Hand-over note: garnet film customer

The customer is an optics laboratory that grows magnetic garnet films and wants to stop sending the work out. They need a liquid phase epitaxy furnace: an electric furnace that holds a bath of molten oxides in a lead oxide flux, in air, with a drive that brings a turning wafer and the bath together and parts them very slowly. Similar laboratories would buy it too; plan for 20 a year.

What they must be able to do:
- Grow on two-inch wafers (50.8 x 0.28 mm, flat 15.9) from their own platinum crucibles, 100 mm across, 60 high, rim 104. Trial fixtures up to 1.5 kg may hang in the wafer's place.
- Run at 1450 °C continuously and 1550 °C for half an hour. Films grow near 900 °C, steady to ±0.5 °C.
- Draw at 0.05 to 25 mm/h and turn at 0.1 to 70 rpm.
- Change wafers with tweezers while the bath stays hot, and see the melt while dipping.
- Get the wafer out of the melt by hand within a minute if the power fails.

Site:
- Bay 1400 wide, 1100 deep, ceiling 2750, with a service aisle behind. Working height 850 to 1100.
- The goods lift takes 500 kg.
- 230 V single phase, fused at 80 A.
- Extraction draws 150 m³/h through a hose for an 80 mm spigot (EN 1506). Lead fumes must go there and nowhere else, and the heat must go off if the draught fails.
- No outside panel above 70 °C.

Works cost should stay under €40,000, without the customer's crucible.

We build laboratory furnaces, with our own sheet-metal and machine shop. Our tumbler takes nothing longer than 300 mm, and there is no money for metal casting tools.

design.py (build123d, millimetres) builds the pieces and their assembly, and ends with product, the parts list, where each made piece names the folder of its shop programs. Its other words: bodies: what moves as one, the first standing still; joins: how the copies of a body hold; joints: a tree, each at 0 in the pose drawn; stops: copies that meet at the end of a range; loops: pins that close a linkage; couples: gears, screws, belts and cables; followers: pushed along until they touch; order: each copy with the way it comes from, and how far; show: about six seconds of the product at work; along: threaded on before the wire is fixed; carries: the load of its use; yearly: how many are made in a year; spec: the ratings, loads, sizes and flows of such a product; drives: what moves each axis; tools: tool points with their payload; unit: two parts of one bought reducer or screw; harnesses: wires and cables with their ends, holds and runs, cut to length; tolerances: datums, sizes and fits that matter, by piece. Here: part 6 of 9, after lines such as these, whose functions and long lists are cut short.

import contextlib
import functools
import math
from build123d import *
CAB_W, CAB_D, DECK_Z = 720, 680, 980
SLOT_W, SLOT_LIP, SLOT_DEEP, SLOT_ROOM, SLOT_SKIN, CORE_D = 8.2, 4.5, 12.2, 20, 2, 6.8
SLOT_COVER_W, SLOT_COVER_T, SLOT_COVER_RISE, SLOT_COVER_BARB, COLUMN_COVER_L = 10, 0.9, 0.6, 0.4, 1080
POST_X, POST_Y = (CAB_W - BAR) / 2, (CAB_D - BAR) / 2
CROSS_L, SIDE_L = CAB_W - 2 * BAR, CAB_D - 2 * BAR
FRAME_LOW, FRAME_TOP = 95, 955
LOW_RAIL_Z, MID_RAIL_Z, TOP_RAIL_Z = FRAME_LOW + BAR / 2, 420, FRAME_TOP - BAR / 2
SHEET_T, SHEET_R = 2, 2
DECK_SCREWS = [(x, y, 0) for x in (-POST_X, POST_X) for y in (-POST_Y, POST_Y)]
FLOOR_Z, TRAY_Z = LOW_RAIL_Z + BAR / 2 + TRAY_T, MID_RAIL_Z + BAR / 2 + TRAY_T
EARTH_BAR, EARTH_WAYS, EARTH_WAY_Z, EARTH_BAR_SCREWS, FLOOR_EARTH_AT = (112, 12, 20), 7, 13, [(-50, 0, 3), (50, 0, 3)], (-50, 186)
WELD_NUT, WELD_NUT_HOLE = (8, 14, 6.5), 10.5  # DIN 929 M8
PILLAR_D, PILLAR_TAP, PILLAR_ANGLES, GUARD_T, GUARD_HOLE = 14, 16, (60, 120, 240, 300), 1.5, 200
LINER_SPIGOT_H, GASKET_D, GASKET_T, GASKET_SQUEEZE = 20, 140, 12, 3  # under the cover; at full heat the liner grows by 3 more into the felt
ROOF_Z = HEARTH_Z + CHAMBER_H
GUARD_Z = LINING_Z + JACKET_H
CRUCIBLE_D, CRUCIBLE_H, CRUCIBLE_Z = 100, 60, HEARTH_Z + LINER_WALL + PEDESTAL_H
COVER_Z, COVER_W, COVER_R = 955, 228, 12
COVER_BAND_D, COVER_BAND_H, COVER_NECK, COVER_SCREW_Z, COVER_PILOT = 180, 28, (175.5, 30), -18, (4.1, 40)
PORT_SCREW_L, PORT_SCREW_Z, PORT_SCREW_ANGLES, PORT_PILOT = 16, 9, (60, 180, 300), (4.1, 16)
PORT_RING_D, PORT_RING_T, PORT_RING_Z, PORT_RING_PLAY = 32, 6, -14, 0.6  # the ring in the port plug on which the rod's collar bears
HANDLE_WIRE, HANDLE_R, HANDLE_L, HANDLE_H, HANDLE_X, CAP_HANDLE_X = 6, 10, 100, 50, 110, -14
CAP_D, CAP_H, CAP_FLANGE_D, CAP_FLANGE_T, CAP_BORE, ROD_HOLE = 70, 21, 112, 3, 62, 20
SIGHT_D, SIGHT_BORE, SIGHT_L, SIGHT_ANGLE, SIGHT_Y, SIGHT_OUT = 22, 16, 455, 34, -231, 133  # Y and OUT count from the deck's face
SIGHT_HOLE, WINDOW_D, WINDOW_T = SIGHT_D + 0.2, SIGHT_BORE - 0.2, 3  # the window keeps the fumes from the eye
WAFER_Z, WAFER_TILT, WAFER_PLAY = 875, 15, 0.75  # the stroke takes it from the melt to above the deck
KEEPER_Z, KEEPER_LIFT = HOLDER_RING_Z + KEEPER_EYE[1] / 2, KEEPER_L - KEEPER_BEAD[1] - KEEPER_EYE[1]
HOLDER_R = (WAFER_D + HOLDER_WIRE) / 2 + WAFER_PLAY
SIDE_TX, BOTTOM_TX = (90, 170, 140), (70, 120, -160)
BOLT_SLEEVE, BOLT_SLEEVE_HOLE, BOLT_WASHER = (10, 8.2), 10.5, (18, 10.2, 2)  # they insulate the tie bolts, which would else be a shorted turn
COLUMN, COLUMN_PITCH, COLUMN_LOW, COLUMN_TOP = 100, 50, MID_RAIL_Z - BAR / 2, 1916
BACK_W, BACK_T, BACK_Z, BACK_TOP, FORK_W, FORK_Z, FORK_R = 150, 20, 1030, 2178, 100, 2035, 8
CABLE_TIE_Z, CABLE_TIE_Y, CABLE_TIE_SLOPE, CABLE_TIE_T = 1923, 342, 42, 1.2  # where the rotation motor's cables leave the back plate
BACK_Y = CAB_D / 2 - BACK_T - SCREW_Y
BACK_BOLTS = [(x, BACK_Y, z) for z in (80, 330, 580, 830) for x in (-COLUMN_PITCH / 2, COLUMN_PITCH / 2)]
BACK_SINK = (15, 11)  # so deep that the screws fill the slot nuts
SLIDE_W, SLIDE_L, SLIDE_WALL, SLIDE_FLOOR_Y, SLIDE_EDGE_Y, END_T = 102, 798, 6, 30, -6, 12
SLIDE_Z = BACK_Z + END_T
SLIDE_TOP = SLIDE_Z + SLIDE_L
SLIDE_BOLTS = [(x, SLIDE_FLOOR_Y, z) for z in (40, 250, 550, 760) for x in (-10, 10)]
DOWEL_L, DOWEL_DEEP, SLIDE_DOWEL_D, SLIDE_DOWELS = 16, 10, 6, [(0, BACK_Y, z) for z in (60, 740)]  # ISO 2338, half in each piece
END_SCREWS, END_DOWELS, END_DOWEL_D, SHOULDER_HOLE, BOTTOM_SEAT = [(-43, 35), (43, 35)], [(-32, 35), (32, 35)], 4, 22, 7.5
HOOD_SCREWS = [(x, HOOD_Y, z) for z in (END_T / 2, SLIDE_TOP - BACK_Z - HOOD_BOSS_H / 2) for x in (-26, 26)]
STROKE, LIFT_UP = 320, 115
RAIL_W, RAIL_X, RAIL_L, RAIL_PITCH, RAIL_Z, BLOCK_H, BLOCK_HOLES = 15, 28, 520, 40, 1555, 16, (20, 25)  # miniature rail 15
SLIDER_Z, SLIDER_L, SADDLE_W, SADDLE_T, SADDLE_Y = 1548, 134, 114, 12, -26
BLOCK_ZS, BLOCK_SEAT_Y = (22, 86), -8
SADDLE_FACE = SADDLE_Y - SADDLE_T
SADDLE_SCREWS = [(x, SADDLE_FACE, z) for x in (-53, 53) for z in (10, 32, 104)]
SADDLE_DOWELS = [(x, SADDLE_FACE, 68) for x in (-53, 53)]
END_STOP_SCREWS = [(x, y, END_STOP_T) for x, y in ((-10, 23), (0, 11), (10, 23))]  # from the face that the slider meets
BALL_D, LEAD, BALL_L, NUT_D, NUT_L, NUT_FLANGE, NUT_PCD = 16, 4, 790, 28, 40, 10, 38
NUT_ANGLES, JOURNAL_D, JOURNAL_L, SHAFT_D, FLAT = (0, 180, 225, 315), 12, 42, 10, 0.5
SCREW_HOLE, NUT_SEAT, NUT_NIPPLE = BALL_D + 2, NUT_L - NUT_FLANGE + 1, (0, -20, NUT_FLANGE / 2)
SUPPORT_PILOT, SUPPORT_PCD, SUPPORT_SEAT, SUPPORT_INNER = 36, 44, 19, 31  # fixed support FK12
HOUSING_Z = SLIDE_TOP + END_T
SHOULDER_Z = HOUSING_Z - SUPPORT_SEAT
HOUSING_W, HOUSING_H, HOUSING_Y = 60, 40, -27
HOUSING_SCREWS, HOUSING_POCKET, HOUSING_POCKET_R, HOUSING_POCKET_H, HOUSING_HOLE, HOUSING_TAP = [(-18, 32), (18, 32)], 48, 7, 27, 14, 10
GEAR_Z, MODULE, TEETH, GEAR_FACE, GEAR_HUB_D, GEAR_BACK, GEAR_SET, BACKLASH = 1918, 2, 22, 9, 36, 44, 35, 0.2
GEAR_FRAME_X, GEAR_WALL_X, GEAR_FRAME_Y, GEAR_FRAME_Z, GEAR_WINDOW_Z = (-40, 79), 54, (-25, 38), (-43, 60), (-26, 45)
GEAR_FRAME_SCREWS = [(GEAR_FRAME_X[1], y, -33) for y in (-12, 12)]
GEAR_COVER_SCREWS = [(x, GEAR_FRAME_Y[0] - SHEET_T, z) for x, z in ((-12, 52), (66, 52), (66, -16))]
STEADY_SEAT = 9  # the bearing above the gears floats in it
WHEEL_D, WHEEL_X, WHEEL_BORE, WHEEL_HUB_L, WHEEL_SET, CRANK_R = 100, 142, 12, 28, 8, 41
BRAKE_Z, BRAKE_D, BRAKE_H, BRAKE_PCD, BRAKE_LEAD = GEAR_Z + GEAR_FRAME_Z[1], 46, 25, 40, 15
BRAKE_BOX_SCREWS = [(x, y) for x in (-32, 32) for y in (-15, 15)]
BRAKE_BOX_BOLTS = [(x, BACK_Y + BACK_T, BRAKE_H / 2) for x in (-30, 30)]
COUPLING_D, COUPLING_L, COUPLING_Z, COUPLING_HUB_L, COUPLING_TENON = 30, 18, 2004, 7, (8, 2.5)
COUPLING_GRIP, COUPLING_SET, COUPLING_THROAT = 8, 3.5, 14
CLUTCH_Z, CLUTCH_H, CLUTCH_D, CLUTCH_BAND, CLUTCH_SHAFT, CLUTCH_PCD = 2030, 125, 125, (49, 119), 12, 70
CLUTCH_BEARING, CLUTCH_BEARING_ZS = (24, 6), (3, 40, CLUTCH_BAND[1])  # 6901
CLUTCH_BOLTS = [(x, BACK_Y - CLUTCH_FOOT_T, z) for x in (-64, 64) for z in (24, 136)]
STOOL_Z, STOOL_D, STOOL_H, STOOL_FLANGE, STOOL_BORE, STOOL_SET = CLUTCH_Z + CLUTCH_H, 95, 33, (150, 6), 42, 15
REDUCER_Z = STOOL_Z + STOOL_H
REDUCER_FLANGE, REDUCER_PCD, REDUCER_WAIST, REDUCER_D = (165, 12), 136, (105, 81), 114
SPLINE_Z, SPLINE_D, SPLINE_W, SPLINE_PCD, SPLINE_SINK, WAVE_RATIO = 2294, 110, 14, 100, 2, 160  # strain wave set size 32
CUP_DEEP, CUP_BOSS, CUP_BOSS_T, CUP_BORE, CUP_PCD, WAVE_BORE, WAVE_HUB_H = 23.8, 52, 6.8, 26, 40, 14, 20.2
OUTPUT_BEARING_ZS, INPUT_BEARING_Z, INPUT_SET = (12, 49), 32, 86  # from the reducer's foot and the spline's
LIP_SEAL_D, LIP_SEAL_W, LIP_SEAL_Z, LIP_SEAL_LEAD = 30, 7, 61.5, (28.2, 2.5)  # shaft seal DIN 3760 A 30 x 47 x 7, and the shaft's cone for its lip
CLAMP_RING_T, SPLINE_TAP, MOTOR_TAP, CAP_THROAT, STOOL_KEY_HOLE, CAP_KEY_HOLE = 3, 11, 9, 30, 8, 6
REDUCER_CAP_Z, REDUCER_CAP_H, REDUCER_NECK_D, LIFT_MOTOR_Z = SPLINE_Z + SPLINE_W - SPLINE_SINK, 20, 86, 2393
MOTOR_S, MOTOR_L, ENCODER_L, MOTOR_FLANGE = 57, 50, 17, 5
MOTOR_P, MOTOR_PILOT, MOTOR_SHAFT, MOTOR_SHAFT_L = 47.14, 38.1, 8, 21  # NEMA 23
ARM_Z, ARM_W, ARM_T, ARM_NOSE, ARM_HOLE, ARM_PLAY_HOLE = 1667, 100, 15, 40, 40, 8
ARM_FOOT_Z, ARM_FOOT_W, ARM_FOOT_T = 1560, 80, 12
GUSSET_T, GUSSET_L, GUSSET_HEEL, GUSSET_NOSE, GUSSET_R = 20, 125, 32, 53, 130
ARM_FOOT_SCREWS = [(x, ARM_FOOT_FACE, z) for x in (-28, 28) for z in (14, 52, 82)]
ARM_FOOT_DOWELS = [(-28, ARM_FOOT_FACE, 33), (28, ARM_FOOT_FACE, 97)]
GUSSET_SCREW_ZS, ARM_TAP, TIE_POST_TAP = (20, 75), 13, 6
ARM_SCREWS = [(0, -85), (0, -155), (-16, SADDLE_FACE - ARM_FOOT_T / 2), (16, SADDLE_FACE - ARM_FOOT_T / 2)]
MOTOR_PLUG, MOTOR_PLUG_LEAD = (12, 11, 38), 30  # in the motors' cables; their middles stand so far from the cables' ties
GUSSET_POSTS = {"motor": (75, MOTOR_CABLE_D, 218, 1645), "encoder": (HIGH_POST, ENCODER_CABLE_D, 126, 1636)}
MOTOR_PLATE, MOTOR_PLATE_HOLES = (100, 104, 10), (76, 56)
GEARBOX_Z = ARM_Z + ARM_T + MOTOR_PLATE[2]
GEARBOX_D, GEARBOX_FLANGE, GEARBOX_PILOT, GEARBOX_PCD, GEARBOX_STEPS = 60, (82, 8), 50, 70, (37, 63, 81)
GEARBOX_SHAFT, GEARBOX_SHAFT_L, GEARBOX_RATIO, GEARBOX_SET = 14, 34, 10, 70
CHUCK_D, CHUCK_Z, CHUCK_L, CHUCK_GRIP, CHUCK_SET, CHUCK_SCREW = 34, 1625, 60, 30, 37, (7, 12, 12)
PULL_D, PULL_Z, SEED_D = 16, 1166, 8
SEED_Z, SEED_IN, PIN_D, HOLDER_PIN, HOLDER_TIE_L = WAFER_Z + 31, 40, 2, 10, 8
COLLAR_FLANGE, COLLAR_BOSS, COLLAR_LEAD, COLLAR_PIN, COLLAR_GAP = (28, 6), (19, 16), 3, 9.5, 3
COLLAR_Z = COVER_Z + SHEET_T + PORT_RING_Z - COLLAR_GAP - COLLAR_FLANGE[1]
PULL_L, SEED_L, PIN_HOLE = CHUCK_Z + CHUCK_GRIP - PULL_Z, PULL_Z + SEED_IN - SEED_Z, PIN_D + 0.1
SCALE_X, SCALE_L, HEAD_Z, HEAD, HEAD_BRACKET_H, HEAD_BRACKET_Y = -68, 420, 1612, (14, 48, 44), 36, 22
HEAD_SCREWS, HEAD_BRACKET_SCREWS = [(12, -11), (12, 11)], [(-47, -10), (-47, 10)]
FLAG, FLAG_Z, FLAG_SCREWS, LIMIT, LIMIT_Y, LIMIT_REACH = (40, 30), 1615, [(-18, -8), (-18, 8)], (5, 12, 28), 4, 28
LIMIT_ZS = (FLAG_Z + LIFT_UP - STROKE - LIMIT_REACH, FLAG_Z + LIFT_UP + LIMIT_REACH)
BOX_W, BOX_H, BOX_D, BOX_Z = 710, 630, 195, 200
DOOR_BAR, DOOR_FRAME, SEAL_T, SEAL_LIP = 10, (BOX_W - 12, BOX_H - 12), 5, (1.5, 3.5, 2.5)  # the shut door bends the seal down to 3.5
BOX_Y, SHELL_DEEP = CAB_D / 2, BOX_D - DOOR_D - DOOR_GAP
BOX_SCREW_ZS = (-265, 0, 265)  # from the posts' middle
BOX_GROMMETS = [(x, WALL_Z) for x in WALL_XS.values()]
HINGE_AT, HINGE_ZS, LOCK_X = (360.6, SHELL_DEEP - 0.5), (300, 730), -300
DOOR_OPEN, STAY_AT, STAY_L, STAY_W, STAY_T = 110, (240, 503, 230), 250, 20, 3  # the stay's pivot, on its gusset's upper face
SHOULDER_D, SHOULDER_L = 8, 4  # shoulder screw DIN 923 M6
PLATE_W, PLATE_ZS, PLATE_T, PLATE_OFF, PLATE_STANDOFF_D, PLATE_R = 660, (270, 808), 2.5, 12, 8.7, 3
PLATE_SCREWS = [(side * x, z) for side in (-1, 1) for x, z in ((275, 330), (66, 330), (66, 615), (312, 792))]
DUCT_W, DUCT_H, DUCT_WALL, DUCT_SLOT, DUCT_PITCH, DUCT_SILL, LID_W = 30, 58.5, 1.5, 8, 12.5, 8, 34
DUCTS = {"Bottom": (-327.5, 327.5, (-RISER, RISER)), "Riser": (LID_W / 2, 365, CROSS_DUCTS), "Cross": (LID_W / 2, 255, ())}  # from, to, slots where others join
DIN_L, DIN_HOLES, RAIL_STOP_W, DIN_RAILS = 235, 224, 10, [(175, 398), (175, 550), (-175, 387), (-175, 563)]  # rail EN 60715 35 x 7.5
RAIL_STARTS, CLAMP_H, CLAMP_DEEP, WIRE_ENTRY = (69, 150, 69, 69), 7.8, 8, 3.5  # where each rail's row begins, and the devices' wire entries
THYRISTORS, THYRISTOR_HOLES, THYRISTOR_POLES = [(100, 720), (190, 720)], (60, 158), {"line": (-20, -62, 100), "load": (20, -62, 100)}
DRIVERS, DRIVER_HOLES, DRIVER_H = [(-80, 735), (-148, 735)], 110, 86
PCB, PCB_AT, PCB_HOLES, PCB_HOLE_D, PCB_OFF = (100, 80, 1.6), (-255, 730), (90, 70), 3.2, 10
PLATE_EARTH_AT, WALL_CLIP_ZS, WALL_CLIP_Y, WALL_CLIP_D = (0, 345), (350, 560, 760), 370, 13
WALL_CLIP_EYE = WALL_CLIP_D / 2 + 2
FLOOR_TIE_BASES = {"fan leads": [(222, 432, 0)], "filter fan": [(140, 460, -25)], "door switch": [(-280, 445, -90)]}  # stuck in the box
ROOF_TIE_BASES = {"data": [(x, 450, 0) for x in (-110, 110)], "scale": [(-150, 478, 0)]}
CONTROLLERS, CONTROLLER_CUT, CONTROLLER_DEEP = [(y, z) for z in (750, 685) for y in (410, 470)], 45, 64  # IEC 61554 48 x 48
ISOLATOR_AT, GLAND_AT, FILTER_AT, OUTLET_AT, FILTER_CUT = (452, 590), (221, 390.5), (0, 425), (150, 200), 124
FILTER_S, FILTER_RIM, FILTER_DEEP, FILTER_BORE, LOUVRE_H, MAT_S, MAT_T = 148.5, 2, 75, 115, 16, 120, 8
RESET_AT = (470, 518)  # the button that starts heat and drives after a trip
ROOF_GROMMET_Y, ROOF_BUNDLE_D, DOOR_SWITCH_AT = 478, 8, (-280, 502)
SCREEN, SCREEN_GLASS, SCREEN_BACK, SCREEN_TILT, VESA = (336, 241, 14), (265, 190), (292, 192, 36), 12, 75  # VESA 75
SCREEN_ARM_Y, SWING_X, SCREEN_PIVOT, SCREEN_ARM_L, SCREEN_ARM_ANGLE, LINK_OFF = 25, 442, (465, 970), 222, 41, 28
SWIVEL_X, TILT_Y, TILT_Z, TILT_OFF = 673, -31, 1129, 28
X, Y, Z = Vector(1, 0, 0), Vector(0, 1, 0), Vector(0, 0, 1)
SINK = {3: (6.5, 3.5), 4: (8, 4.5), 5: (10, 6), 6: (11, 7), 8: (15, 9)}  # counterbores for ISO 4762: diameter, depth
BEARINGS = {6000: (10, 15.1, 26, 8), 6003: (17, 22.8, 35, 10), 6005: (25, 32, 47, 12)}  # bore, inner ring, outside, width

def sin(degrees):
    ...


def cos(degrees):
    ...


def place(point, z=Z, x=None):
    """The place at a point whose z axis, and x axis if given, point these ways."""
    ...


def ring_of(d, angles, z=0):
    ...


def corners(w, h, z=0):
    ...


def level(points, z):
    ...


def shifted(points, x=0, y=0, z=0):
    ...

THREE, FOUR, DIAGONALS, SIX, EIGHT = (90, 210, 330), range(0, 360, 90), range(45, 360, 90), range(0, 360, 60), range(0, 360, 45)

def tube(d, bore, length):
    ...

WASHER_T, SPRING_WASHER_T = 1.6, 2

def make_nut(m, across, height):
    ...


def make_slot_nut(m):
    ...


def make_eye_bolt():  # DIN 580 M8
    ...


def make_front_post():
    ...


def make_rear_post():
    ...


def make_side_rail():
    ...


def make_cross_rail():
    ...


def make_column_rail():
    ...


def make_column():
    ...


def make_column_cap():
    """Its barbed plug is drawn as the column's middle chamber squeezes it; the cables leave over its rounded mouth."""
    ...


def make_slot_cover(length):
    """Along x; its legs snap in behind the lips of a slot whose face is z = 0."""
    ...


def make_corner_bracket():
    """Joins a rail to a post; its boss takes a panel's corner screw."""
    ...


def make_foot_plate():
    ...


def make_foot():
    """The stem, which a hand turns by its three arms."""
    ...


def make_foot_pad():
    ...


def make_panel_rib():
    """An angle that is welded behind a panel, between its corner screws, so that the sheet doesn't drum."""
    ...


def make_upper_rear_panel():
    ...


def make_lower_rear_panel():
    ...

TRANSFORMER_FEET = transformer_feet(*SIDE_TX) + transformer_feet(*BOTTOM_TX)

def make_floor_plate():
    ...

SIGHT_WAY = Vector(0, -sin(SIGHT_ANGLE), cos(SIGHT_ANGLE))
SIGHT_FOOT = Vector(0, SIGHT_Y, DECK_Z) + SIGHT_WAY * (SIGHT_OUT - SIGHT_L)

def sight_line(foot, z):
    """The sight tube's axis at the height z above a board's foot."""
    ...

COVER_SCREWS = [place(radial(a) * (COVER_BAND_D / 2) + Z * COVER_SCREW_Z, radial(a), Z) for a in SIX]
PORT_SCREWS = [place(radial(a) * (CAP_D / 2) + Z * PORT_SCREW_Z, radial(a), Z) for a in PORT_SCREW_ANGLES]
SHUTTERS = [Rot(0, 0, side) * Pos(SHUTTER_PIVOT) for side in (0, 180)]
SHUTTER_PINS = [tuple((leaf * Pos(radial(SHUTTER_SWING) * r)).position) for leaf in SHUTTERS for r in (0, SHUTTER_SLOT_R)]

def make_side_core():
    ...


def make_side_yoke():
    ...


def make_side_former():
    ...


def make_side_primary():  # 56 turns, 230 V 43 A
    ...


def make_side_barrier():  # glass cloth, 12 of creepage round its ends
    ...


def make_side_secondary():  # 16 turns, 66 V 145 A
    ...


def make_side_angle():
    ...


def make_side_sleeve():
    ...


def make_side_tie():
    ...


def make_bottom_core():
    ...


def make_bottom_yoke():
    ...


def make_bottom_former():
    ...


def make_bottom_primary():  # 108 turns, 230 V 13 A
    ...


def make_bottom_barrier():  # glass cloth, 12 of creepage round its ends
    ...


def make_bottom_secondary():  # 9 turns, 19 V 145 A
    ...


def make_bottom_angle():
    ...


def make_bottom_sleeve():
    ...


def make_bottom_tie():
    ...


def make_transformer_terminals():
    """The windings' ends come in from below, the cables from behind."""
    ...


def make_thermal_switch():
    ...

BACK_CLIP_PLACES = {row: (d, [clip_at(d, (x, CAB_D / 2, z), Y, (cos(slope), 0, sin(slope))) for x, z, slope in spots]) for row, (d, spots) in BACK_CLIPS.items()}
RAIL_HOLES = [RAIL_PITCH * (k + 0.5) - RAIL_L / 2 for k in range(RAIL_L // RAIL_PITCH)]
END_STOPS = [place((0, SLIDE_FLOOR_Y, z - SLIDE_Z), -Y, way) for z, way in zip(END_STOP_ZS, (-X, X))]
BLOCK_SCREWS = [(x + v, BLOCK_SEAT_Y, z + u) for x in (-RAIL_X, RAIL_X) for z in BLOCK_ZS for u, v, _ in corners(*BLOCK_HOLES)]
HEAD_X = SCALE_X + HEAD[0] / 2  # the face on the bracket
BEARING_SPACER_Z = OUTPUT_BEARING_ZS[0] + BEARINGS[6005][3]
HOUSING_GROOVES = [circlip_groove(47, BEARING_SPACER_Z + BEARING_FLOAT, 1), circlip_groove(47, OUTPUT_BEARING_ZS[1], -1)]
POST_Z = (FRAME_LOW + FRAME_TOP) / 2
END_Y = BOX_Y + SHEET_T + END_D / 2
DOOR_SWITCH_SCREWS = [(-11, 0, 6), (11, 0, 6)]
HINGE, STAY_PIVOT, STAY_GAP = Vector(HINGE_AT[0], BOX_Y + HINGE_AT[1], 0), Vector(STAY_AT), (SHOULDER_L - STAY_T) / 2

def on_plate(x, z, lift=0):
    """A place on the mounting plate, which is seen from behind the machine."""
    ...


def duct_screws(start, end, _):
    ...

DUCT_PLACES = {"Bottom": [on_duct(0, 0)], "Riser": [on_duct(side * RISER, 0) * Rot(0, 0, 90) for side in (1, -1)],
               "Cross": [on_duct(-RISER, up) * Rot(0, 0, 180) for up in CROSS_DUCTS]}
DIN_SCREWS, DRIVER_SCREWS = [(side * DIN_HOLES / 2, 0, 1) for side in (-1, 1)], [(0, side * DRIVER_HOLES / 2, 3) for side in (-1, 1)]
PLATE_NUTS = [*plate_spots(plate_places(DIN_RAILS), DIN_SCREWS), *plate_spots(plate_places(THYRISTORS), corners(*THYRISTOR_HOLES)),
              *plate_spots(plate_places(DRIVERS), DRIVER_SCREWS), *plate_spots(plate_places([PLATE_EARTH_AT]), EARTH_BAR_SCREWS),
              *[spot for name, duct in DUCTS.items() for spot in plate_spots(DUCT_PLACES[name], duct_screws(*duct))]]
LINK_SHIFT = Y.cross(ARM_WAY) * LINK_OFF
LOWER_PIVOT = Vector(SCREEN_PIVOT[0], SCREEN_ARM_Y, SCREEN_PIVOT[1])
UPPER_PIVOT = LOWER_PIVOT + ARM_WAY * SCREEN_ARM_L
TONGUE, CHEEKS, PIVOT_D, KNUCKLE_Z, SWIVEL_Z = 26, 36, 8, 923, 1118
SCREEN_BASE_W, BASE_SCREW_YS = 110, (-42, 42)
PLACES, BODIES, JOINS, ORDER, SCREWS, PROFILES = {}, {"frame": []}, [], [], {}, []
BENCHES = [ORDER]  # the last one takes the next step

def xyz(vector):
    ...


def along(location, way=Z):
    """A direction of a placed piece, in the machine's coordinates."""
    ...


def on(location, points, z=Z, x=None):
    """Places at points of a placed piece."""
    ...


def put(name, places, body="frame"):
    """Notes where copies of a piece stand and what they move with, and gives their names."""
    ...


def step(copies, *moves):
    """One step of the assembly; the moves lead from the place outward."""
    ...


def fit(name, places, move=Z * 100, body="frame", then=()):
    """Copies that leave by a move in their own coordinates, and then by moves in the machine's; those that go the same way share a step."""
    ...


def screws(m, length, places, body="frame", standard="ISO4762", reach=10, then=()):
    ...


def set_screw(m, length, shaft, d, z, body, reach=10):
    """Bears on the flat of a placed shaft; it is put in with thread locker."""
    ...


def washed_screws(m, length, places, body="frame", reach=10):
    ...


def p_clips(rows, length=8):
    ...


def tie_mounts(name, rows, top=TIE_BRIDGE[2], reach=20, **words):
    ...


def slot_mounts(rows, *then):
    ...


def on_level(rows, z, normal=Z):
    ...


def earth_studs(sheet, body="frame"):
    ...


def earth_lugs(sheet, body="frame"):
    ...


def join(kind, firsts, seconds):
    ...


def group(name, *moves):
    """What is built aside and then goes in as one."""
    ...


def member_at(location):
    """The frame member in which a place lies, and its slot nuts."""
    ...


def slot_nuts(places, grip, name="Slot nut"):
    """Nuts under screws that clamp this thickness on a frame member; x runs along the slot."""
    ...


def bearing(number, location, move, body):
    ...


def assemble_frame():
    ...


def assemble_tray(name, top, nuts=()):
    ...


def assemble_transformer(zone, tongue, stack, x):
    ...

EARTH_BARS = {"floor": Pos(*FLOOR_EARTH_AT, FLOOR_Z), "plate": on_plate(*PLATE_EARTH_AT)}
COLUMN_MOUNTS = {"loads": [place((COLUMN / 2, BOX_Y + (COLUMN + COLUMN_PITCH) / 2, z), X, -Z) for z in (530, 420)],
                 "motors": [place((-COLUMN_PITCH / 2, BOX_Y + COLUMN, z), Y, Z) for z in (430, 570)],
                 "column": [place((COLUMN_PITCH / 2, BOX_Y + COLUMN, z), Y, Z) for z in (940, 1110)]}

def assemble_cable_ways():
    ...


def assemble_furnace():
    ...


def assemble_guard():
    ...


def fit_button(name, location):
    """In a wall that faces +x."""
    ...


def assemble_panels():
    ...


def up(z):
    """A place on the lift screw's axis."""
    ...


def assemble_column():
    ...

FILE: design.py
def assemble_lift():
    back = fit("Back plate", up(BACK_Z), -Y * 50)
    screws(8, 20, slot_nuts(on(up(BACK_Z), shifted(BACK_BOLTS, y=BACK_SINK[1]), -Y, Z), BACK_T - BACK_SINK[1]))
    p_clips(BACK_CLIP_PLACES)
    join("glue", fit("Scale tape", up(HEAD_Z + LIFT_UP - STROKE / 2) * place((SCALE_X, BACK_Y, 0), -Y, Z)), back)
    join("press", fit("Dowel 6x16", on(up(SLIDE_Z), shifted(SLIDE_DOWELS, y=DOWEL_L / 2), -Y), Z * 20), back)
    body = fit("Slide body", up(SLIDE_Z), -Y * 50)
    screws(5, 12, on(up(SLIDE_Z), shifted(SLIDE_BOLTS, y=SINK[5][1]), -Y))
    dowels = on(up(SLIDE_Z), level(END_DOWELS, DOWEL_L / 2), -Z) + on(up(SLIDE_TOP), level(END_DOWELS, -DOWEL_L / 2))
    join("press", fit("Dowel 4x16", dowels, Z * 20), body)
    fit("Bottom plate", up(BACK_Z), -Z * 20)
    screws(4, 16, on(up(BACK_Z), level(END_SCREWS, SINK[4][1]), -Z))
    for x in (-RAIL_X, RAIL_X):
        rail = up(RAIL_Z) * place((x, SLIDE_FLOOR_Y, 0), -Y, Z)
        fit("Guide rail", rail)
        screws(3, 12, on(rail, [(u, 0, 5.5) for u in RAIL_HOLES]))
        fit("Guide block", [rail * Pos(SLIDER_Z + z - RAIL_Z, 0) for z in BLOCK_ZS], X * 320, "carriage")
    stops = [up(SLIDE_Z) * stop for stop in END_STOPS]
    fit("Stop block", stops)
    screws(6, 16, [seat for stop in stops for seat in on(stop, END_STOP_SCREWS)], standard="ISO10642")
    fit("Slider", up(SLIDER_Z), -Y * 80, "carriage")
    screws(3, 25, on(up(SLIDER_Z), BLOCK_SCREWS, -Y), "carriage", reach=20)
    sensors = [up(z) * place((SLIDE_W / 2, LIMIT_Y, 0), X, way) for z, way in zip(LIMIT_ZS, (Z, -Z))]
    fit("Limit sensor", sensors)
    screws(3, 10, [sensor * Pos(0, 0, LIMIT[0]) for sensor in sensors])
    flag = up(FLAG_Z) * Pos(SADDLE_W / 2, 0)
    fit("Limit flag", flag, X * 50, "carriage")
    screws(3, 8, on(flag, [(SHEET_T, y, z) for y, z in FLAG_SCREWS], X), "carriage")
    inner, _ = bearing(6000, up(SHOULDER_Z - BALL_L - BEARINGS[6000][3]), Z * 30, "screw")
    nut = up(SLIDER_Z + SLIDER_L)
    spindle = put("Ball screw", up(SHOULDER_Z), "screw")
    with group("ball screw", Z * 1200):
        step(spindle + put("Ball nut", nut, "carriage"), Z)
        fit("Grease nipple", on(nut, [NUT_NIPPLE], -Y), Z * 20, "carriage")
    join("press", inner, spindle)
    screws(5, 20, on(nut, ring_of(NUT_PCD, NUT_ANGLES, NUT_FLANGE)), "carriage")
    fit("Top plate", up(SLIDE_TOP), Z * 360)
    screws(4, 16, on(up(SLIDE_TOP), level(END_SCREWS, END_T - SINK[4][1])))
    step(put("Support housing", up(SHOULDER_Z)) + put("Support inner", up(SHOULDER_Z), "screw"), Z * 360)
    screws(4, 20, on(up(SHOULDER_Z), ring_of(SUPPORT_PCD, DIAGONALS, SUPPORT_SEAT + 10)))
    fit("Lock nut M12", up(SHOULDER_Z + SUPPORT_INNER), Z * 360, "screw")
    fit("Slide cover", up(BACK_Z), -Y * 50)
    screws(3, 6, on(up(BACK_Z), HOOD_SCREWS, -Y), standard="ISO7380")


HAND = up(GEAR_Z) * place((0, 0, 0), X, -Z) * Rot(0, 0, 180 / TEETH)  # half a pitch round, so that a tooth meets the other gear's gap


def assemble_hand_drive():
    apex, (_, right) = up(GEAR_Z), GEAR_FRAME_X
    fit("Bearing housing", up(HOUSING_Z), Z * 340)
    screws(5, 45, on(up(HOUSING_Z), level(HOUSING_SCREWS, HOUSING_H - SINK[5][1])))
    fit("Mitre gear", apex, Z * 260, "screw")
    set_screw(5, 10, apex, SHAFT_D, GEAR_SET, "screw")
    with group("gear frame", Z * 320):
        frame = fit("Gear frame", apex)
        join("press", fit("Flanged bush", [apex * place((right, 0, 0), X), apex * place((GEAR_WALL_X, 0, 0), -X)]), frame)
    inner, _ = bearing(6000, up(BRAKE_Z - (STEADY_SEAT + BEARINGS[6000][3]) / 2), Z * 220, "screw")  # it centres the frame before the screws are tightened
    join("press", inner, ["Ball screw-1"])
    screws(5, 50, on(apex, shifted(GEAR_FRAME_SCREWS, -SINK[5][1]), X))
    step(put("Mitre gear", HAND, "handwheel"), X * 6.5, -Y * 80)
    step(put("Gear spacer", HAND * Pos(0, 0, GEAR_BACK), "handwheel"), -Y * 80)
    fit("Hand shaft", HAND, body="handwheel")
    set_screw(5, 10, HAND, SHAFT_D, GEAR_SET, "handwheel")
    fit("Handwheel", HAND * Pos(0, 0, WHEEL_X), body="handwheel")
    set_screw(5, 10, HAND, WHEEL_BORE, WHEEL_X + WHEEL_SET, "handwheel")
    fit("Gear cover", apex, -Y * 80)
    screws(3, 8, on(apex, GEAR_COVER_SCREWS, -Y))
    step(put("Brake body", up(BRAKE_Z)) + put("Brake rotor", up(BRAKE_Z), "screw"), Z * 220)
    screws(3, 30, on(up(BRAKE_Z), ring_of(BRAKE_PCD, THREE, BRAKE_H)))
    fit("Brake housing", up(BRAKE_Z), Z * 220)
    screws(5, 30, on(up(BRAKE_Z), level(BRAKE_BOX_SCREWS, BRAKE_H - SINK[5][1])))
    screws(6, 30, on(up(BRAKE_Z), BRAKE_BOX_BOLTS, Y))


def fit_motor(location, carrier, rotor):
    step(put("Motor body", location, carrier) + put("Motor encoder", location, carrier) + put("Motor shaft", location, rotor), Z * 40)
    screws(4, 12, on(location, corners(MOTOR_P, MOTOR_P, MOTOR_FLANGE)), carrier, reach=70)


def assemble_lift_drive():
    coupling, clutch, spline = up(COUPLING_Z), up(CLUTCH_Z), up(SPLINE_Z)
    step(put("Coupling lower hub", coupling, "screw") + put("Coupling disc", coupling, "screw")
         + put("Coupling upper hub", coupling * place(Z * COUPLING_L, -Z, -X), "screw"), Z * 200)
    set_screw(4, 10, coupling, SHAFT_D, COUPLING_SET, "screw")
    step(put("Clutch frame", clutch) + put("Clutch yoke", clutch) + put("Clutch coil", clutch) + put("Clutch bearing", on(clutch, [Z * z for z in CLUTCH_BEARING_ZS]))
         + put("Clutch drum", clutch, "screw") + put("Clutch powder", clutch, "screw") + put("Clutch rotor", clutch, "screw"), Z * 200)
    screws(6, 25, on(clutch, CLUTCH_BOLTS, -Y))
    set_screw(4, 10, coupling, CLUTCH_SHAFT, COUPLING_L - COUPLING_SET, "screw")
    fit("Reducer stool", up(STOOL_Z))
    screws(5, 35, on(up(STOOL_Z), ring_of(CLUTCH_PCD, DIAGONALS, STOOL_H - SINK[5][1])))
    with group("reducer", Z * 60):
        housing = fit("Reducer housing", up(REDUCER_Z))
        for z, way, (_, (_, wall)) in zip(OUTPUT_BEARING_ZS, (-Z, Z), HOUSING_GROOVES):
            fit("Circlip 47", up(REDUCER_Z) * place(Z * wall, way), Z * 70)
            if way == Z:
                fit("Bearing spacer", up(REDUCER_Z + BEARING_SPACER_Z), body="screw")
            inner, _ = bearing(6005, up(REDUCER_Z + z), way * 70, "screw")
            join("press", inner, ["Output shaft-1"])
        join("press", fit("Lip seal", up(REDUCER_Z + LIP_SEAL_Z), Z * 70), housing)
        fit("Output shaft", up(REDUCER_Z), Z * 150, "screw")
        fit("Lock nut M25", up(REDUCER_Z) * place(Z * OUTPUT_BEARING_ZS[0], -Z, Y), body="screw")
        step(put("Circular spline", spline) + put("Flexspline", spline, "screw"), Z * 50)
        boss = spline * Pos(0, 0, CUP_BOSS_T - CUP_DEEP)
        fit("Clamp ring", boss, body="screw")
        screws(5, 20, on(boss, ring_of(CUP_PCD, EIGHT, CLAMP_RING_T)), "screw", reach=40)
        with group("reducer cap", Z * 40):
            cap, under = fit("Reducer cap", up(REDUCER_CAP_Z)), spline * place(Z * INPUT_BEARING_Z, -Z)
            with group("input shaft", -Z * 100):
                shaft = fit("Input shaft", spline, body="lift rotor")
                inner, outer = bearing(6003, up(SPLINE_Z + INPUT_BEARING_Z), -Z * 50, "lift rotor")
                join("press", inner, shaft)
                fit("Circlip 17", under, Z * 50, "lift rotor")
                fit("Wave key", spline, -Y * 20, "lift rotor")
            join("press", outer, cap)
            fit("Circlip 35", under, Z * 50)
            fit("Wave generator", spline, -Z * 40, "lift rotor")
            fit("Circlip 14", spline * place(Z * 0, -Z), Z * 20, "lift rotor")
        screws(5, 35, on(up(REDUCER_CAP_Z), ring_of(SPLINE_PCD, SIX, REDUCER_CAP_H - SINK[5][1])))
        fit_motor(up(LIFT_MOTOR_Z), "frame", "lift rotor")
        set_screw(4, 6, spline, MOTOR_SHAFT, INPUT_SET, "lift rotor", 40)
    screws(6, 12, on(up(REDUCER_Z), ring_of(REDUCER_PCD, DIAGONALS, REDUCER_FLANGE[1] - SINK[6][1])))
    set_screw(4, 6, up(STOOL_Z), CLUTCH_SHAFT, STOOL_SET, "screw", 45)


ROTATION_MOTOR_Z, ROD_PIN, KEEPER_AT = GEARBOX_Z + GEARBOX_STEPS[2], Z * (PULL_Z + SEED_IN / 2), Vector(-HOLDER_R, 0, WAFER_Z + KEEPER_Z)
def assemble_arm():
    join("press", fit("Dowel 4x16", on(up(SLIDER_Z), shifted(SADDLE_DOWELS, y=SADDLE_T + DOWEL_L / 2), -Y), Z * 20, "carriage"), ["Slider-1"])
    saddle = fit("Saddle", up(SLIDER_Z), -Y * 50, "carriage")
    screws(4, 20, on(up(SLIDER_Z), SADDLE_SCREWS, -Y), "carriage")
    with group("scale head", -X * 50):
        fit("Head bracket", up(HEAD_Z), body="carriage")
        fit("Scale head", up(HEAD_Z), -X * 50, "carriage")
        screws(3, 20, on(up(HEAD_Z), [(HEAD_X - HEAD[0], y, z) for y, z in HEAD_SCREWS], -X), "carriage")
        fit("Nut M3", on(up(HEAD_Z), [(HEAD_X + SHEET_T, y, z) for y, z in HEAD_SCREWS], X), Z * 30, "carriage")
    screws(3, 8, on(up(HEAD_Z), [(x, SADDLE_FACE - SHEET_T, z) for x, z in HEAD_BRACKET_SCREWS], -Y), "carriage")
    foot, gearbox, chuck = up(ARM_FOOT_Z), Pos(0, 0, GEARBOX_Z), Pos(0, 0, CHUCK_Z)
    with group("arm", Z * 160, -Y * 650):
        fit("Arm foot", foot, body="carriage")
        fit("Gusset", foot, -Y * 30, "carriage")
        screws(6, 16, on(foot, [(0, SADDLE_FACE - SINK[6][1], z) for z in GUSSET_SCREW_ZS], Y), "carriage")
        fit("Arm", Pos(0, 0, ARM_Z), body="carriage")
        screws(5, 20, on(up(ARM_Z), level(ARM_SCREWS, ARM_T - SINK[5][1])), "carriage")
        with group("rotation head", Z * 80):
            fit("Motor plate", Pos(0, 0, ARM_Z + ARM_T), body="carriage")
            step(put("Gearbox case", gearbox, "carriage") + put("Gearbox adapter", gearbox, "carriage")
                 + put("Gearbox shaft", gearbox, "rod") + put("Gearbox hub", gearbox, "rotation rotor"), Z * 50)
            screws(5, 16, on(gearbox, ring_of(GEARBOX_PCD, FOUR, GEARBOX_FLANGE[1])), "carriage", reach=80)
            fit_motor(Pos(0, 0, ROTATION_MOTOR_Z), "carriage", "rotation rotor")
            set_screw(4, 6, gearbox, MOTOR_SHAFT, GEARBOX_SET, "rotation rotor", 30)
            jaws = fit("Chuck", chuck, -Z * 50, "rod")
            set_screw(5, 10, chuck, GEARBOX_SHAFT, CHUCK_SET, "rod")
        washed_screws(6, 25, [place(p, -Z) for p in corners(*MOTOR_PLATE_HOLES, ARM_Z)], "carriage")
        # with the lift at the top and the chuck's screw slack, the rod comes off again as one, with cap and holder, and the cover is free
        with group("rod", -Z * 120):
            seed, seat = fit("Seed rod", Pos(0, 0, SEED_Z), body="rod"), Pos(0, 0, COVER_Z + SHEET_T)
            collar = join("glue", fit("Rod collar", Pos(0, 0, COLLAR_Z), -Z * 60, "rod"), seed)  # all glue on the rod is fired alumina cement
            join("glue", fit("Cross pin", place(Z * (COLLAR_Z + COLLAR_PIN), X), body="rod"), collar)
            with group("port cap", Z * (SEED_L + 20)):
                cap = fit("Port cap", seat, body="port cap")
                join("weld", fit("Handle", seat * Pos(CAP_HANDLE_X, 0, CAP_FLANGE_T), body="port cap"), cap)
                plug = fit("Port plug", seat, -Z * 40, "port cap")
                join("glue", fit("Port ring", seat * Pos(0, 0, PORT_RING_Z), -Z * 50, "port cap"), plug)
                screws(4, PORT_SCREW_L, [seat * screw for screw in PORT_SCREWS], "port cap", "ISO4026")
            pull = join("glue", fit("Pull rod", Pos(0, 0, PULL_Z), body="rod"), seed)
            join("glue", fit("Cross pin", place(ROD_PIN, X), body="rod"), pull)
            holder, keeper = put("Substrate holder", Pos(0, 0, WAFER_Z), "rod"), put("Wafer keeper", Pos(KEEPER_AT), "keeper")
            step(holder + keeper, -Z * 40)
            BENCHES[-1].append({"put": join("linked", put("Holder tie", Pos(0, 0, SEED_Z + HOLDER_PIN), "rod"), seed + holder), "in_place": "threaded"})
            join("rests", fit("Substrate", Pos(0, 0, WAFER_Z) * Rot(0, WAFER_TILT, 0), -X * 70, "rod"), holder)
            BENCHES[-1][-1]["aside"] = {keeper[0]: xyz(Z * KEEPER_LIFT)}
        join("clamp", jaws, pull)
        screws(4, 16, on(chuck, [CHUCK_SCREW], X), "rod")
    join("press", fit("Dowel 6x16", on(foot, shifted(ARM_FOOT_DOWELS, y=ARM_FOOT_T + DOWEL_L / 2), -Y), Z * 30, "carriage"), saddle)
    screws(6, 16, on(foot, shifted(ARM_FOOT_SCREWS, y=SINK[6][1]), -Y), "carriage")
    for name, (height, d, y, z) in GUSSET_POSTS.items():
        post = place((-GUSSET_T / 2, y, z), -X, -Y)
        seat, plug = post * place((MOTOR_PLUG_LEAD, 0, height + d / 2), X, Z), f"{name.capitalize()} plug"
        tied = tie_mounts(f"{plug} post", {f"{name} post": [post]}, height, body="carriage") + fit(plug, seat, X * 50, "carriage")
        ORDER.append({"put": join("tie", put("Plug tie", seat, "carriage"), tied), "in_place": "tied"})
    ORDER.append({"put": join("tie", put("Cable tie", up(CABLE_TIE_Z)), ["Back plate-1"]), "in_place": "tied"})


def assemble_sight_tube():
    with group("sight tube", SIGHT_WAY * (SIGHT_L - SIGHT_OUT + 40)):
        foot = place(SIGHT_FOOT, SIGHT_WAY, X)
        sight = fit("Sight tube", foot)
        collar = fit("Sight collar", place(sight_line(0, GUARD_Z + GUARD_T), SIGHT_WAY, X), Z * 200)
        join("glue", collar + fit("Sight window", foot * Pos(0, 0, SIGHT_L - WINDOW_T), Z * 20), sight)  # with ceramic cement
        join("rests", collar, ["Terminal guard-1"])


def assemble_deck():
    with group("deck", Z * 40, -Y * CAB_W):
        deck = fit("Deck", Pos(0, 0, DECK_Z))
        join("weld", fit("Deck spacer", on(Pos(0, 0, FRAME_TOP), DECK_SCREWS), -Z * 50), deck)
        earth_studs("Deck")
        earth_lugs("Deck")
        join("glue", fit("Trough seal", Pos(0, 0, DECK_Z - SHEET_T), -Z * 30), deck)
    screws(8, 40, on(Pos(0, 0, DECK_Z), DECK_SCREWS), standard="ISO7380")
    join("rests", fit("Crucible", Pos(0, 0, CRUCIBLE_Z), Z * 450), ["Pedestal-1"])
    with group("cover", Z * 220):
        seat = Pos(0, 0, COVER_Z)
        plug = fit("Cover plug", seat, body="cover")
        join("glue", fit("Liner gasket", Pos(0, 0, ROOF_Z + LINER_SPIGOT_H - GASKET_T), -Z * 30, "cover"), plug)  # with alumina cement
        with group("cover plate", Z * 50):
            plate = fit("Cover plate", seat, body="cover")
            for k, leaf in enumerate(SHUTTERS):
                fit("Shutter", seat * Pos(0, 0, SHEET_T) * leaf, Z * 30, f"shutter {k + 1}")
            join("weld", fit("Shutter pin", on(seat, level(SHUTTER_PINS, SHEET_T)), Z * 30, "cover"), plate)
            join("weld", fit("Handle", [seat * Pos(x, 0, SHEET_T) for x in (-HANDLE_X, HANDLE_X)], body="cover"), plate)
            join("weld", fit("Cover band", seat * Pos(0, 0, -COVER_BAND_H), -Z * 30, "cover"), plate)
        screws(4.8, 38, [seat * screw for screw in COVER_SCREWS], "cover", "TAPPING")


# width, height, depth, height of the front, depth of the shoulders, poles, depths of the tiers of terminals
RAIL_DEVICES = {"Main terminal": (16, 60.2, 60, 42, 45, 1, (34,)), "Earth terminal": (16, 60.2, 60, 42, 45, 1, (34,)), "Main breaker": (54, 85, 68, 45, 44, 2, (34, 20)),
                "Contactor": (55, 114, 130, 68, 91, 3, (34, 20, 80)), "Fuse holder": (35.6, 110, 70, 45, 44, 1, (34,)), "Small breaker": (17.8, 85, 68, 45, 44, 2, (34, 20)),
                "Power supply": (40, 125, 113, 105, 100, 3, (50, 38)), "Control terminal": (6.2, 60, 64, 33, 52, 1, (46, 34)), "Fuse terminal": (6.2, 60, 62, 40, 42, 1, (34,)),
                "Fan terminals": (15.6, 60, 64, 33, 52, 3, (46, 34, 22)), "Field terminals": (50.4, 60, 64, 33, 52, 12, (46, 34, 22)),
                "Logic controller": (110, 100, 75, 70, 60, 16, (38, 26)), "Safety relay": (45, 100, 115, 80, 95, 6, (46, 34, 22)), "Trip relay": (22.5, 100, 115, 80, 95, 4, (46, 34))}
RAIL_ROWS = [["Fuse holder"] * 2 + ["Contactor"] + ["Main terminal"] * 2 + ["Earth terminal", "Fan terminals"], ["Main breaker"] + ["Small breaker"] * 2,
             ["Power supply"] * 2 + ["Control terminal"] * 8 + ["Fuse terminal"] * 2 + ["Field terminals"],
             ["Safety relay", "Trip relay", "Logic controller"] + ["Control terminal"] * 2]  # from the middle outward
DOOR = place((0, BOX_Y + BOX_D, BOX_Z + BOX_H / 2), Y, -X)

LOCK = DOOR * Pos(-LOCK_X, 0)
INLET = place((*FILTER_AT, BOX_Z), -Z, X)
STAY_PIN = STAY_PIVOT + Vector(-STAY_L, 0, STAY_GAP + STAY_T)


def in_wall(y, z):
    return place((BOX_W / 2, y, z), X, Y)


HINGES = [Pos(HINGE + Z * z) for z in HINGE_ZS]


def shut_ducts(name, places):
    for lid in fit(f"{name} duct lid", places, Z * 150):
        join("snap", [lid], [lid.replace(" lid", "")])


def assemble_box():
    with group("box", Y * 220):
        shell = fit("Box shell", Pos(0, BOX_Y, BOX_Z))
        floor = fit("Box floor", Pos(0, END_Y, BOX_Z) * Rot(0, 180, 0))
        roof = fit("Box roof", Pos(0, END_Y, BOX_Z + BOX_H))
        join("weld", roof + floor, shell)
        join("weld", fit("Hinge pin half", HINGES, X * 40), shell)
        join("weld", fit("Stay gusset", Pos(STAY_PIVOT), -X * 30, then=[Y * BOX_D]), shell)
        earth_studs("Box floor")
        earth_studs("Box shell")
        join("press", fit("Standoff M6x12", [place((x, BOX_Y, z), Y) for x, z in PLATE_SCREWS], -Z * 20), shell)
        fit("Sheet grommet", [place((x, BOX_Y, z), -Y) for x, z in BOX_GROMMETS], Z * 20)
        fit("Roof grommet", Pos(0, ROOF_GROMMET_Y, BOX_Z + BOX_H), Z * 20)
        gland = place((*GLAND_AT, BOX_Z), -Z, X)
        step(put("Gland", gland) + put("Gland seal", gland), -Z * 30)
        fit("Gland nut", Pos(*GLAND_AT, BOX_Z + SHEET_T), Z * 20)
        earth_lugs("Box floor")
        earth_lugs("Box shell")
        join("glue", tie_mounts("Wall clip", {"wall": [place((BOX_W / 2 - SHEET_T, WALL_CLIP_Y, z), -X, Z) for z in WALL_CLIP_ZS]}, WALL_CLIP_EYE), shell)
        join("glue", tie_mounts("Tie base", on_level(FLOOR_TIE_BASES, BOX_Z + SHEET_T)), floor)
        join("glue", tie_mounts("Tie base", on_level(ROOF_TIE_BASES, BOX_Z + BOX_H - SHEET_T, -Z)), roof)
    for side in (-1, 1):
        screws(6, 30, [place((side * POST_X, BOX_Y + SHEET_T, POST_Z + z), Y) for z in BOX_SCREW_ZS], then=[X * -side * 30, Y * BOX_D])
    with group("mounting plate", Y * 220):
        seat = on_plate(0, PLATE_ZS[0], -PLATE_T)
        plate = fit("Mounting plate", seat)
        join("press", fit("Clinch nut M5", on(seat, shifted(PLATE_NUTS, z=-PLATE_T)), -Z * 20), plate)
        join("press", fit("Standoff M3x10", on(on_plate(*PCB_AT, -PLATE_T), corners(*PCB_HOLES)), -Z * 20), plate)
        for (x, z), edge, row in zip(DIN_RAILS, RAIL_STARTS, RAIL_ROWS):
            fit("Din rail", on_plate(x, z))
            screws(5, 8, on(on_plate(x, z), DIN_SCREWS), standard="ISO7380")
            side = math.copysign(1, x)
            for name in ("Rail stop", *row, "Rail stop"):
                width = RAIL_DEVICES[name][0] if name in RAIL_DEVICES else RAIL_STOP_W
                step(put(name, on_plate(side * (edge + width / 2), z, 2)), X * side * PLATE_W / 2)
                edge += width
            screws(3, 30, [stop * Pos(0, 0, 29) for stop in PLACES["Rail stop"][-2:]])
        breakers = PLACES["Small breaker"]
        join("clamp", fit("Comb busbar", breakers[0] * Pos(-RAIL_DEVICES["Small breaker"][0] / 2, 0), -Y * 20), ["Small breaker-1", "Small breaker-2"])
        for x, z in THYRISTORS:
            fit("Thyristor unit", on_plate(x, z), Z * 150)
            screws(5, 8, on(on_plate(x, z), corners(*THYRISTOR_HOLES, 3)), standard="ISO7380")
        for x, z in DRIVERS:
            fit("Stepper driver", on_plate(x, z), Z * 150)
            screws(5, 8, on(on_plate(x, z), DRIVER_SCREWS), standard="ISO7380")
        board = on_plate(*PCB_AT, PCB_OFF - PLATE_T)
        fit("Interface board", board, Z * 150)
        screws(3, 8, on(board, corners(*PCB_HOLES, PCB[2])))
        fit("Earth bar", EARTH_BARS["plate"])
        screws(5, 8, on(EARTH_BARS["plate"], EARTH_BAR_SCREWS), standard="ISO7380")
        for name, places in DUCT_PLACES.items():
            fit(f"{name} duct", places, Z * 150)
            screws(5, 8, [seat for duct in places for seat in on(duct, duct_screws(*DUCTS[name]))], standard="ISO7380", reach=DUCT_H)
    screws(6, 12, [on_plate(x, z) for x, z in PLATE_SCREWS])
    slot_mounts(COLUMN_MOUNTS, Y * BOX_D)
    fan = put("Filter fan", INLET)
    step(fan + put("Filter fan rotor", INLET * Pos(0, 0, -FILTER_DEEP), "box fan") + put("Inlet mat", INLET) + put("Inlet louvre", INLET), -Z * 100)
    join("snap", fan, floor)
    for y, z in CONTROLLERS:
        meter = fit("Controller", in_wall(y, z))
        join("snap", step(put("Controller clamp", in_wall(y, z)), -X * CONTROLLER_DEEP, Y * 160), meter)
    switch = Pos(*DOOR_SWITCH_AT, BOX_Z + SHEET_T)
    fit("Door switch", switch, Z * 30)
    screws(4, 12, on(switch, level(DOOR_SWITCH_SCREWS, -SHEET_T), -Z), standard="ISO7380")
    fit("Nut M4", on(switch, DOOR_SWITCH_SCREWS), Z * 45, then=[Y * 80])
    shut_ducts("Riser", DUCT_PLACES["Riser"][:1])  # the right one is wired and shut before the isolator stands over it
    fit("Isolator knob", in_wall(*ISOLATOR_AT))
    fit("Isolator body", in_wall(*ISOLATOR_AT), -Z * 20)
    fit_button("Reset", in_wall(*RESET_AT))


def close_box():
    """Once it is wired."""
    for name, places in DUCT_PLACES.items():
        shut_ducts(name, places[1:] if name == "Riser" else places)
    with group("door", Z * 23, Y * 80):
        door = fit("Box door", DOOR, body="door")
        join("weld", fit("Hinge socket half", HINGES, X * 40, "door"), door)
        bars = DOOR * Pos(0, 0, -SHEET_T - DOOR_BAR / 2)
        for name, across, way, size in (("Door stile", X, Y, DOOR_FRAME[0]), ("Door rail", Y, X, DOOR_FRAME[1])):
            places = on(bars, [across * (side * (size - DOOR_BAR) / 2) for side in (-1, 1)], way, Z)
            join("weld", fit(name, places, -X * 30, "door"), door)  # stitched
        join("weld", fit("Stay rail", Pos(STAY_PIVOT + Z * SHOULDER_L), -Y * 30, "door"), door)
        earth_studs("Box door", "door")
        earth_lugs("Box door", "door")
        join("glue", fit("Door seal", DOOR, -Z * 30, "door"), [f"Door {bar}-{k}" for bar in ("stile", "rail") for k in (1, 2)])
        join("glue", fit("Door magnet", place((DOOR_SWITCH_AT[0], BOX_Y + BOX_D - SHEET_T, BOX_Z + 30), -Y, X), body="door"), door)
        step(put("Lock barrel", LOCK, "door") + put("Lock plug", LOCK, "lock"), Y * 40)
        fit("Lock nut", LOCK * Pos(0, 0, -SHEET_T - 3), -Z * 30, "door")
        fit("Stay link", Pos(STAY_PIVOT + Z * STAY_GAP), -Y * 30, "stay")
        fit("Shoulder screw", Pos(STAY_PIN), Z * 30, "stay")
        fit("Nut M6", place(STAY_PIN - Z * STAY_T, -Z), Z * 20, "stay")
    outlet = DOOR * Pos(-OUTLET_AT[0], OUTLET_AT[1])
    # the stay's screw and the lock's cam are fitted with the door open; here they pass through the outlet's hole
    fit("Shoulder screw", Pos(STAY_PIVOT), Z * 30, then=[X * (outlet.position.X - STAY_PIVOT.X) + Z * (outlet.position.Z - STAY_PIVOT.Z - 30), Y * 60])
    step(put("Lock cam", LOCK, "lock"), -Y * 5, outlet.position - LOCK.position, Y * 60)
    vent = put("Outlet filter", outlet, "door")
    step(vent + put("Outlet mat", outlet, "door") + put("Outlet louvre", outlet, "door"), Y * 100)
    join("snap", vent, door)


SCREEN_FACE = place((SWIVEL_X, TILT_Y, TILT_Z), (0, -cos(SCREEN_TILT), sin(SCREEN_TILT)), X)


def assemble_screen():
    base, bar = Pos(SWING_X, SCREEN_ARM_Y, KNUCKLE_Z), Pos(LOWER_PIVOT) * Rot(0, -SCREEN_ARM_ANGLE, 0)
    step(put("Screen base", base) + put("Screen knuckle", Pos(LOWER_PIVOT), "knuckle") + put("Screen arm", bar, "screen arm") + put("Screen arm cover", bar, "screen arm")
         + put("Screen link", Pos(LINK_SHIFT) * bar, "screen link") + put("Screen head", Pos(UPPER_PIVOT), "screen head")
         + put("Screen yoke", Pos(SWIVEL_X, SCREEN_ARM_Y, SWIVEL_Z), "screen yoke") + put("Screen plate", SCREEN_FACE, "screen"), X * 50)
    screws(8, 16, slot_nuts([place((CAB_W / 2 + 6, SCREEN_ARM_Y + y, TOP_RAIL_Z), X, -Y * y) for y in BASE_SCREW_YS], 6))
    computer = SCREEN_FACE * Pos(0, 0, TILT_OFF)
    case = put("Computer case", computer, "screen")
    step(case + join("glue", put("Computer screen", computer, "screen"), case), along(computer) * 50)
    screws(4, 10, on(computer, corners(VESA, VESA, -3), -Z), "screen")


def assemble_slot_covers():
    def cover(start, face, way, length):
        location = place(start, face, way)
        join("snap", fit(f"Slot cover {length:g}", location, Z * 20), member_at(location * Pos(length / 2, 0, -SLOT_LIP))[0])

    for z in (LOW_RAIL_Z, TOP_RAIL_Z):
        cover((-CROSS_L / 2, -CAB_D / 2, z), -Y, X, CROSS_L)
    for side, zs in ((-1, (LOW_RAIL_Z, MID_RAIL_Z, TOP_RAIL_Z)), (1, (LOW_RAIL_Z, MID_RAIL_Z))):
        for z in zs:
            cover((side * CAB_W / 2, -SIDE_L / 2, z), X * side, Y, SIDE_L)
    cover((-CROSS_L / 2, CAB_D / 2, LOW_RAIL_Z), Y, X, CROSS_L)
    for side in (-1, 1):
        cover((side * COLUMN / 2, CAB_D / 2, TOP_RAIL_Z), Y, X * side, (CROSS_L - COLUMN) / 2)
        cover((CAB_W / 2, SCREEN_ARM_Y + side * SCREEN_BASE_W / 2, TOP_RAIL_Z), X, Y * side, (SIDE_L - SCREEN_BASE_W) / 2 - side * SCREEN_ARM_Y)
    for x, y, _ in corners(COLUMN, COLUMN_PITCH):
        cover((x, (CAB_D + COLUMN) / 2 + y, COLUMN_TOP), X * x, -Z, COLUMN_COVER_L)


assemble_frame()
assemble_tray("Floor plate", FLOOR_Z, TRANSFORMER_FEET)
assemble_transformer("Side", *SIDE_TX)
assemble_transformer("Bottom", *BOTTOM_TX)
assemble_column()
assemble_cable_ways()
assemble_tray("Furnace tray", TRAY_Z)
assemble_furnace()
assemble_guard()
assemble_lift()
assemble_hand_drive()
assemble_lift_drive()
assemble_box()
assemble_deck()
assemble_panels()
assemble_arm()
close_box()
assemble_sight_tube()
assemble_screen()
assemble_slot_covers()


def placed(name, piece):
    return [location * piece for location in PLACES[name]]


if __name__ == "__main__":
    assembly = Compound(children=[
        *placed("Rear post", make_rear_post()),  # Rear post
        *placed("Cross rail", make_cross_rail()),  # Cross rail
        *placed("Column rail", make_column_rail()),  # Column rail
        *placed("Side rail", make_side_rail()),  # Side rail
        *placed("Front post", make_front_post()),  # Front post
        *placed("Corner bracket", make_corner_bracket()),  # Corner bracket
        *placed("Slot nut", make_slot_nut(8)),  # Slot nut
        *placed("Slot nut M5", make_slot_nut(5)),  # Slot nut M5
        *placed("Slot cover 220", make_slot_cover(220)),  # Slot cover 220
        *placed("Slot cover 270", make_slot_cover(270)),  # Slot cover 270
        *placed("Slot cover 600", make_slot_cover(600)),  # Slot cover 600
        *placed("Slot cover 640", make_slot_cover(640)),  # Slot cover 640
        *placed("Slot cover 1080", make_slot_cover(1080)),  # Slot cover 1080
        *placed("Foot plate", make_foot_plate()),  # Foot plate
        *placed("Foot", make_foot()),  # Foot
        *placed("Foot pad", make_foot_pad()),  # Foot pad
        *placed("Thin nut M16", make_nut(16, 24, 8)),  # Thin nut M16
        *placed("Floor plate", make_floor_plate()),  # Floor plate
        *placed("Weld nut M8", make_nut(*WELD_NUT)),  # Weld nut M8
        *placed("Side core", make_side_core()),  # Side core
        *placed("Side former", make_side_former()),  # Side former
        *placed("Side primary", make_side_primary()),  # Side primary
        *placed("Side barrier", make_side_barrier()),  # Side barrier
        *placed("Side sleeve", make_side_sleeve()),  # Side sleeve
        *placed("Insulating washer", tube(*BOLT_WASHER)),  # Insulating washer
        *placed("Side secondary", make_side_secondary()),  # Side secondary
        *placed("Side yoke", make_side_yoke()),  # Side yoke
        *placed("Side angle", make_side_angle()),  # Side angle
        *placed("Side tie", make_side_tie()),  # Side tie
        *placed("Nut M8", make_nut(8, 13, 6.8)),  # Nut M8
        *placed("Transformer terminals", make_transformer_terminals()),  # Transformer terminals
        *placed("Thermal switch", make_thermal_switch()),  # Thermal switch
        *placed("Eye bolt", make_eye_bolt()),  # Eye bolt
        *placed("Bottom core", make_bottom_core()),  # Bottom core
        *placed("Bottom former", make_bottom_former()),  # Bottom former
        *placed("Bottom primary", make_bottom_primary()),  # Bottom primary
        *placed("Bottom barrier", make_bottom_barrier()),  # Bottom barrier
        *placed("Bottom sleeve", make_bottom_sleeve()),  # Bottom sleeve
        *placed("Bottom secondary", make_bottom_secondary()),  # Bottom secondary
        *placed("Bottom yoke", make_bottom_yoke()),  # Bottom yoke
        *placed("Bottom angle", make_bottom_angle()),  # Bottom angle
        *placed("Bottom tie", make_bottom_tie()),  # Bottom tie
        *placed("Upper rear panel", make_upper_rear_panel()),  # Upper rear panel
        *placed("Panel rib", make_panel_rib()),  # Panel rib
        *placed("Lower rear panel", make_lower_rear_panel()),  # Lower rear panel
        *placed("Column cap", make_column_cap()),  # Column cap
        *placed("Column", make_column()),  # Column
        *placed("Washer M8", tube(16, 8.4, WASHER_T)),  # Washer M8
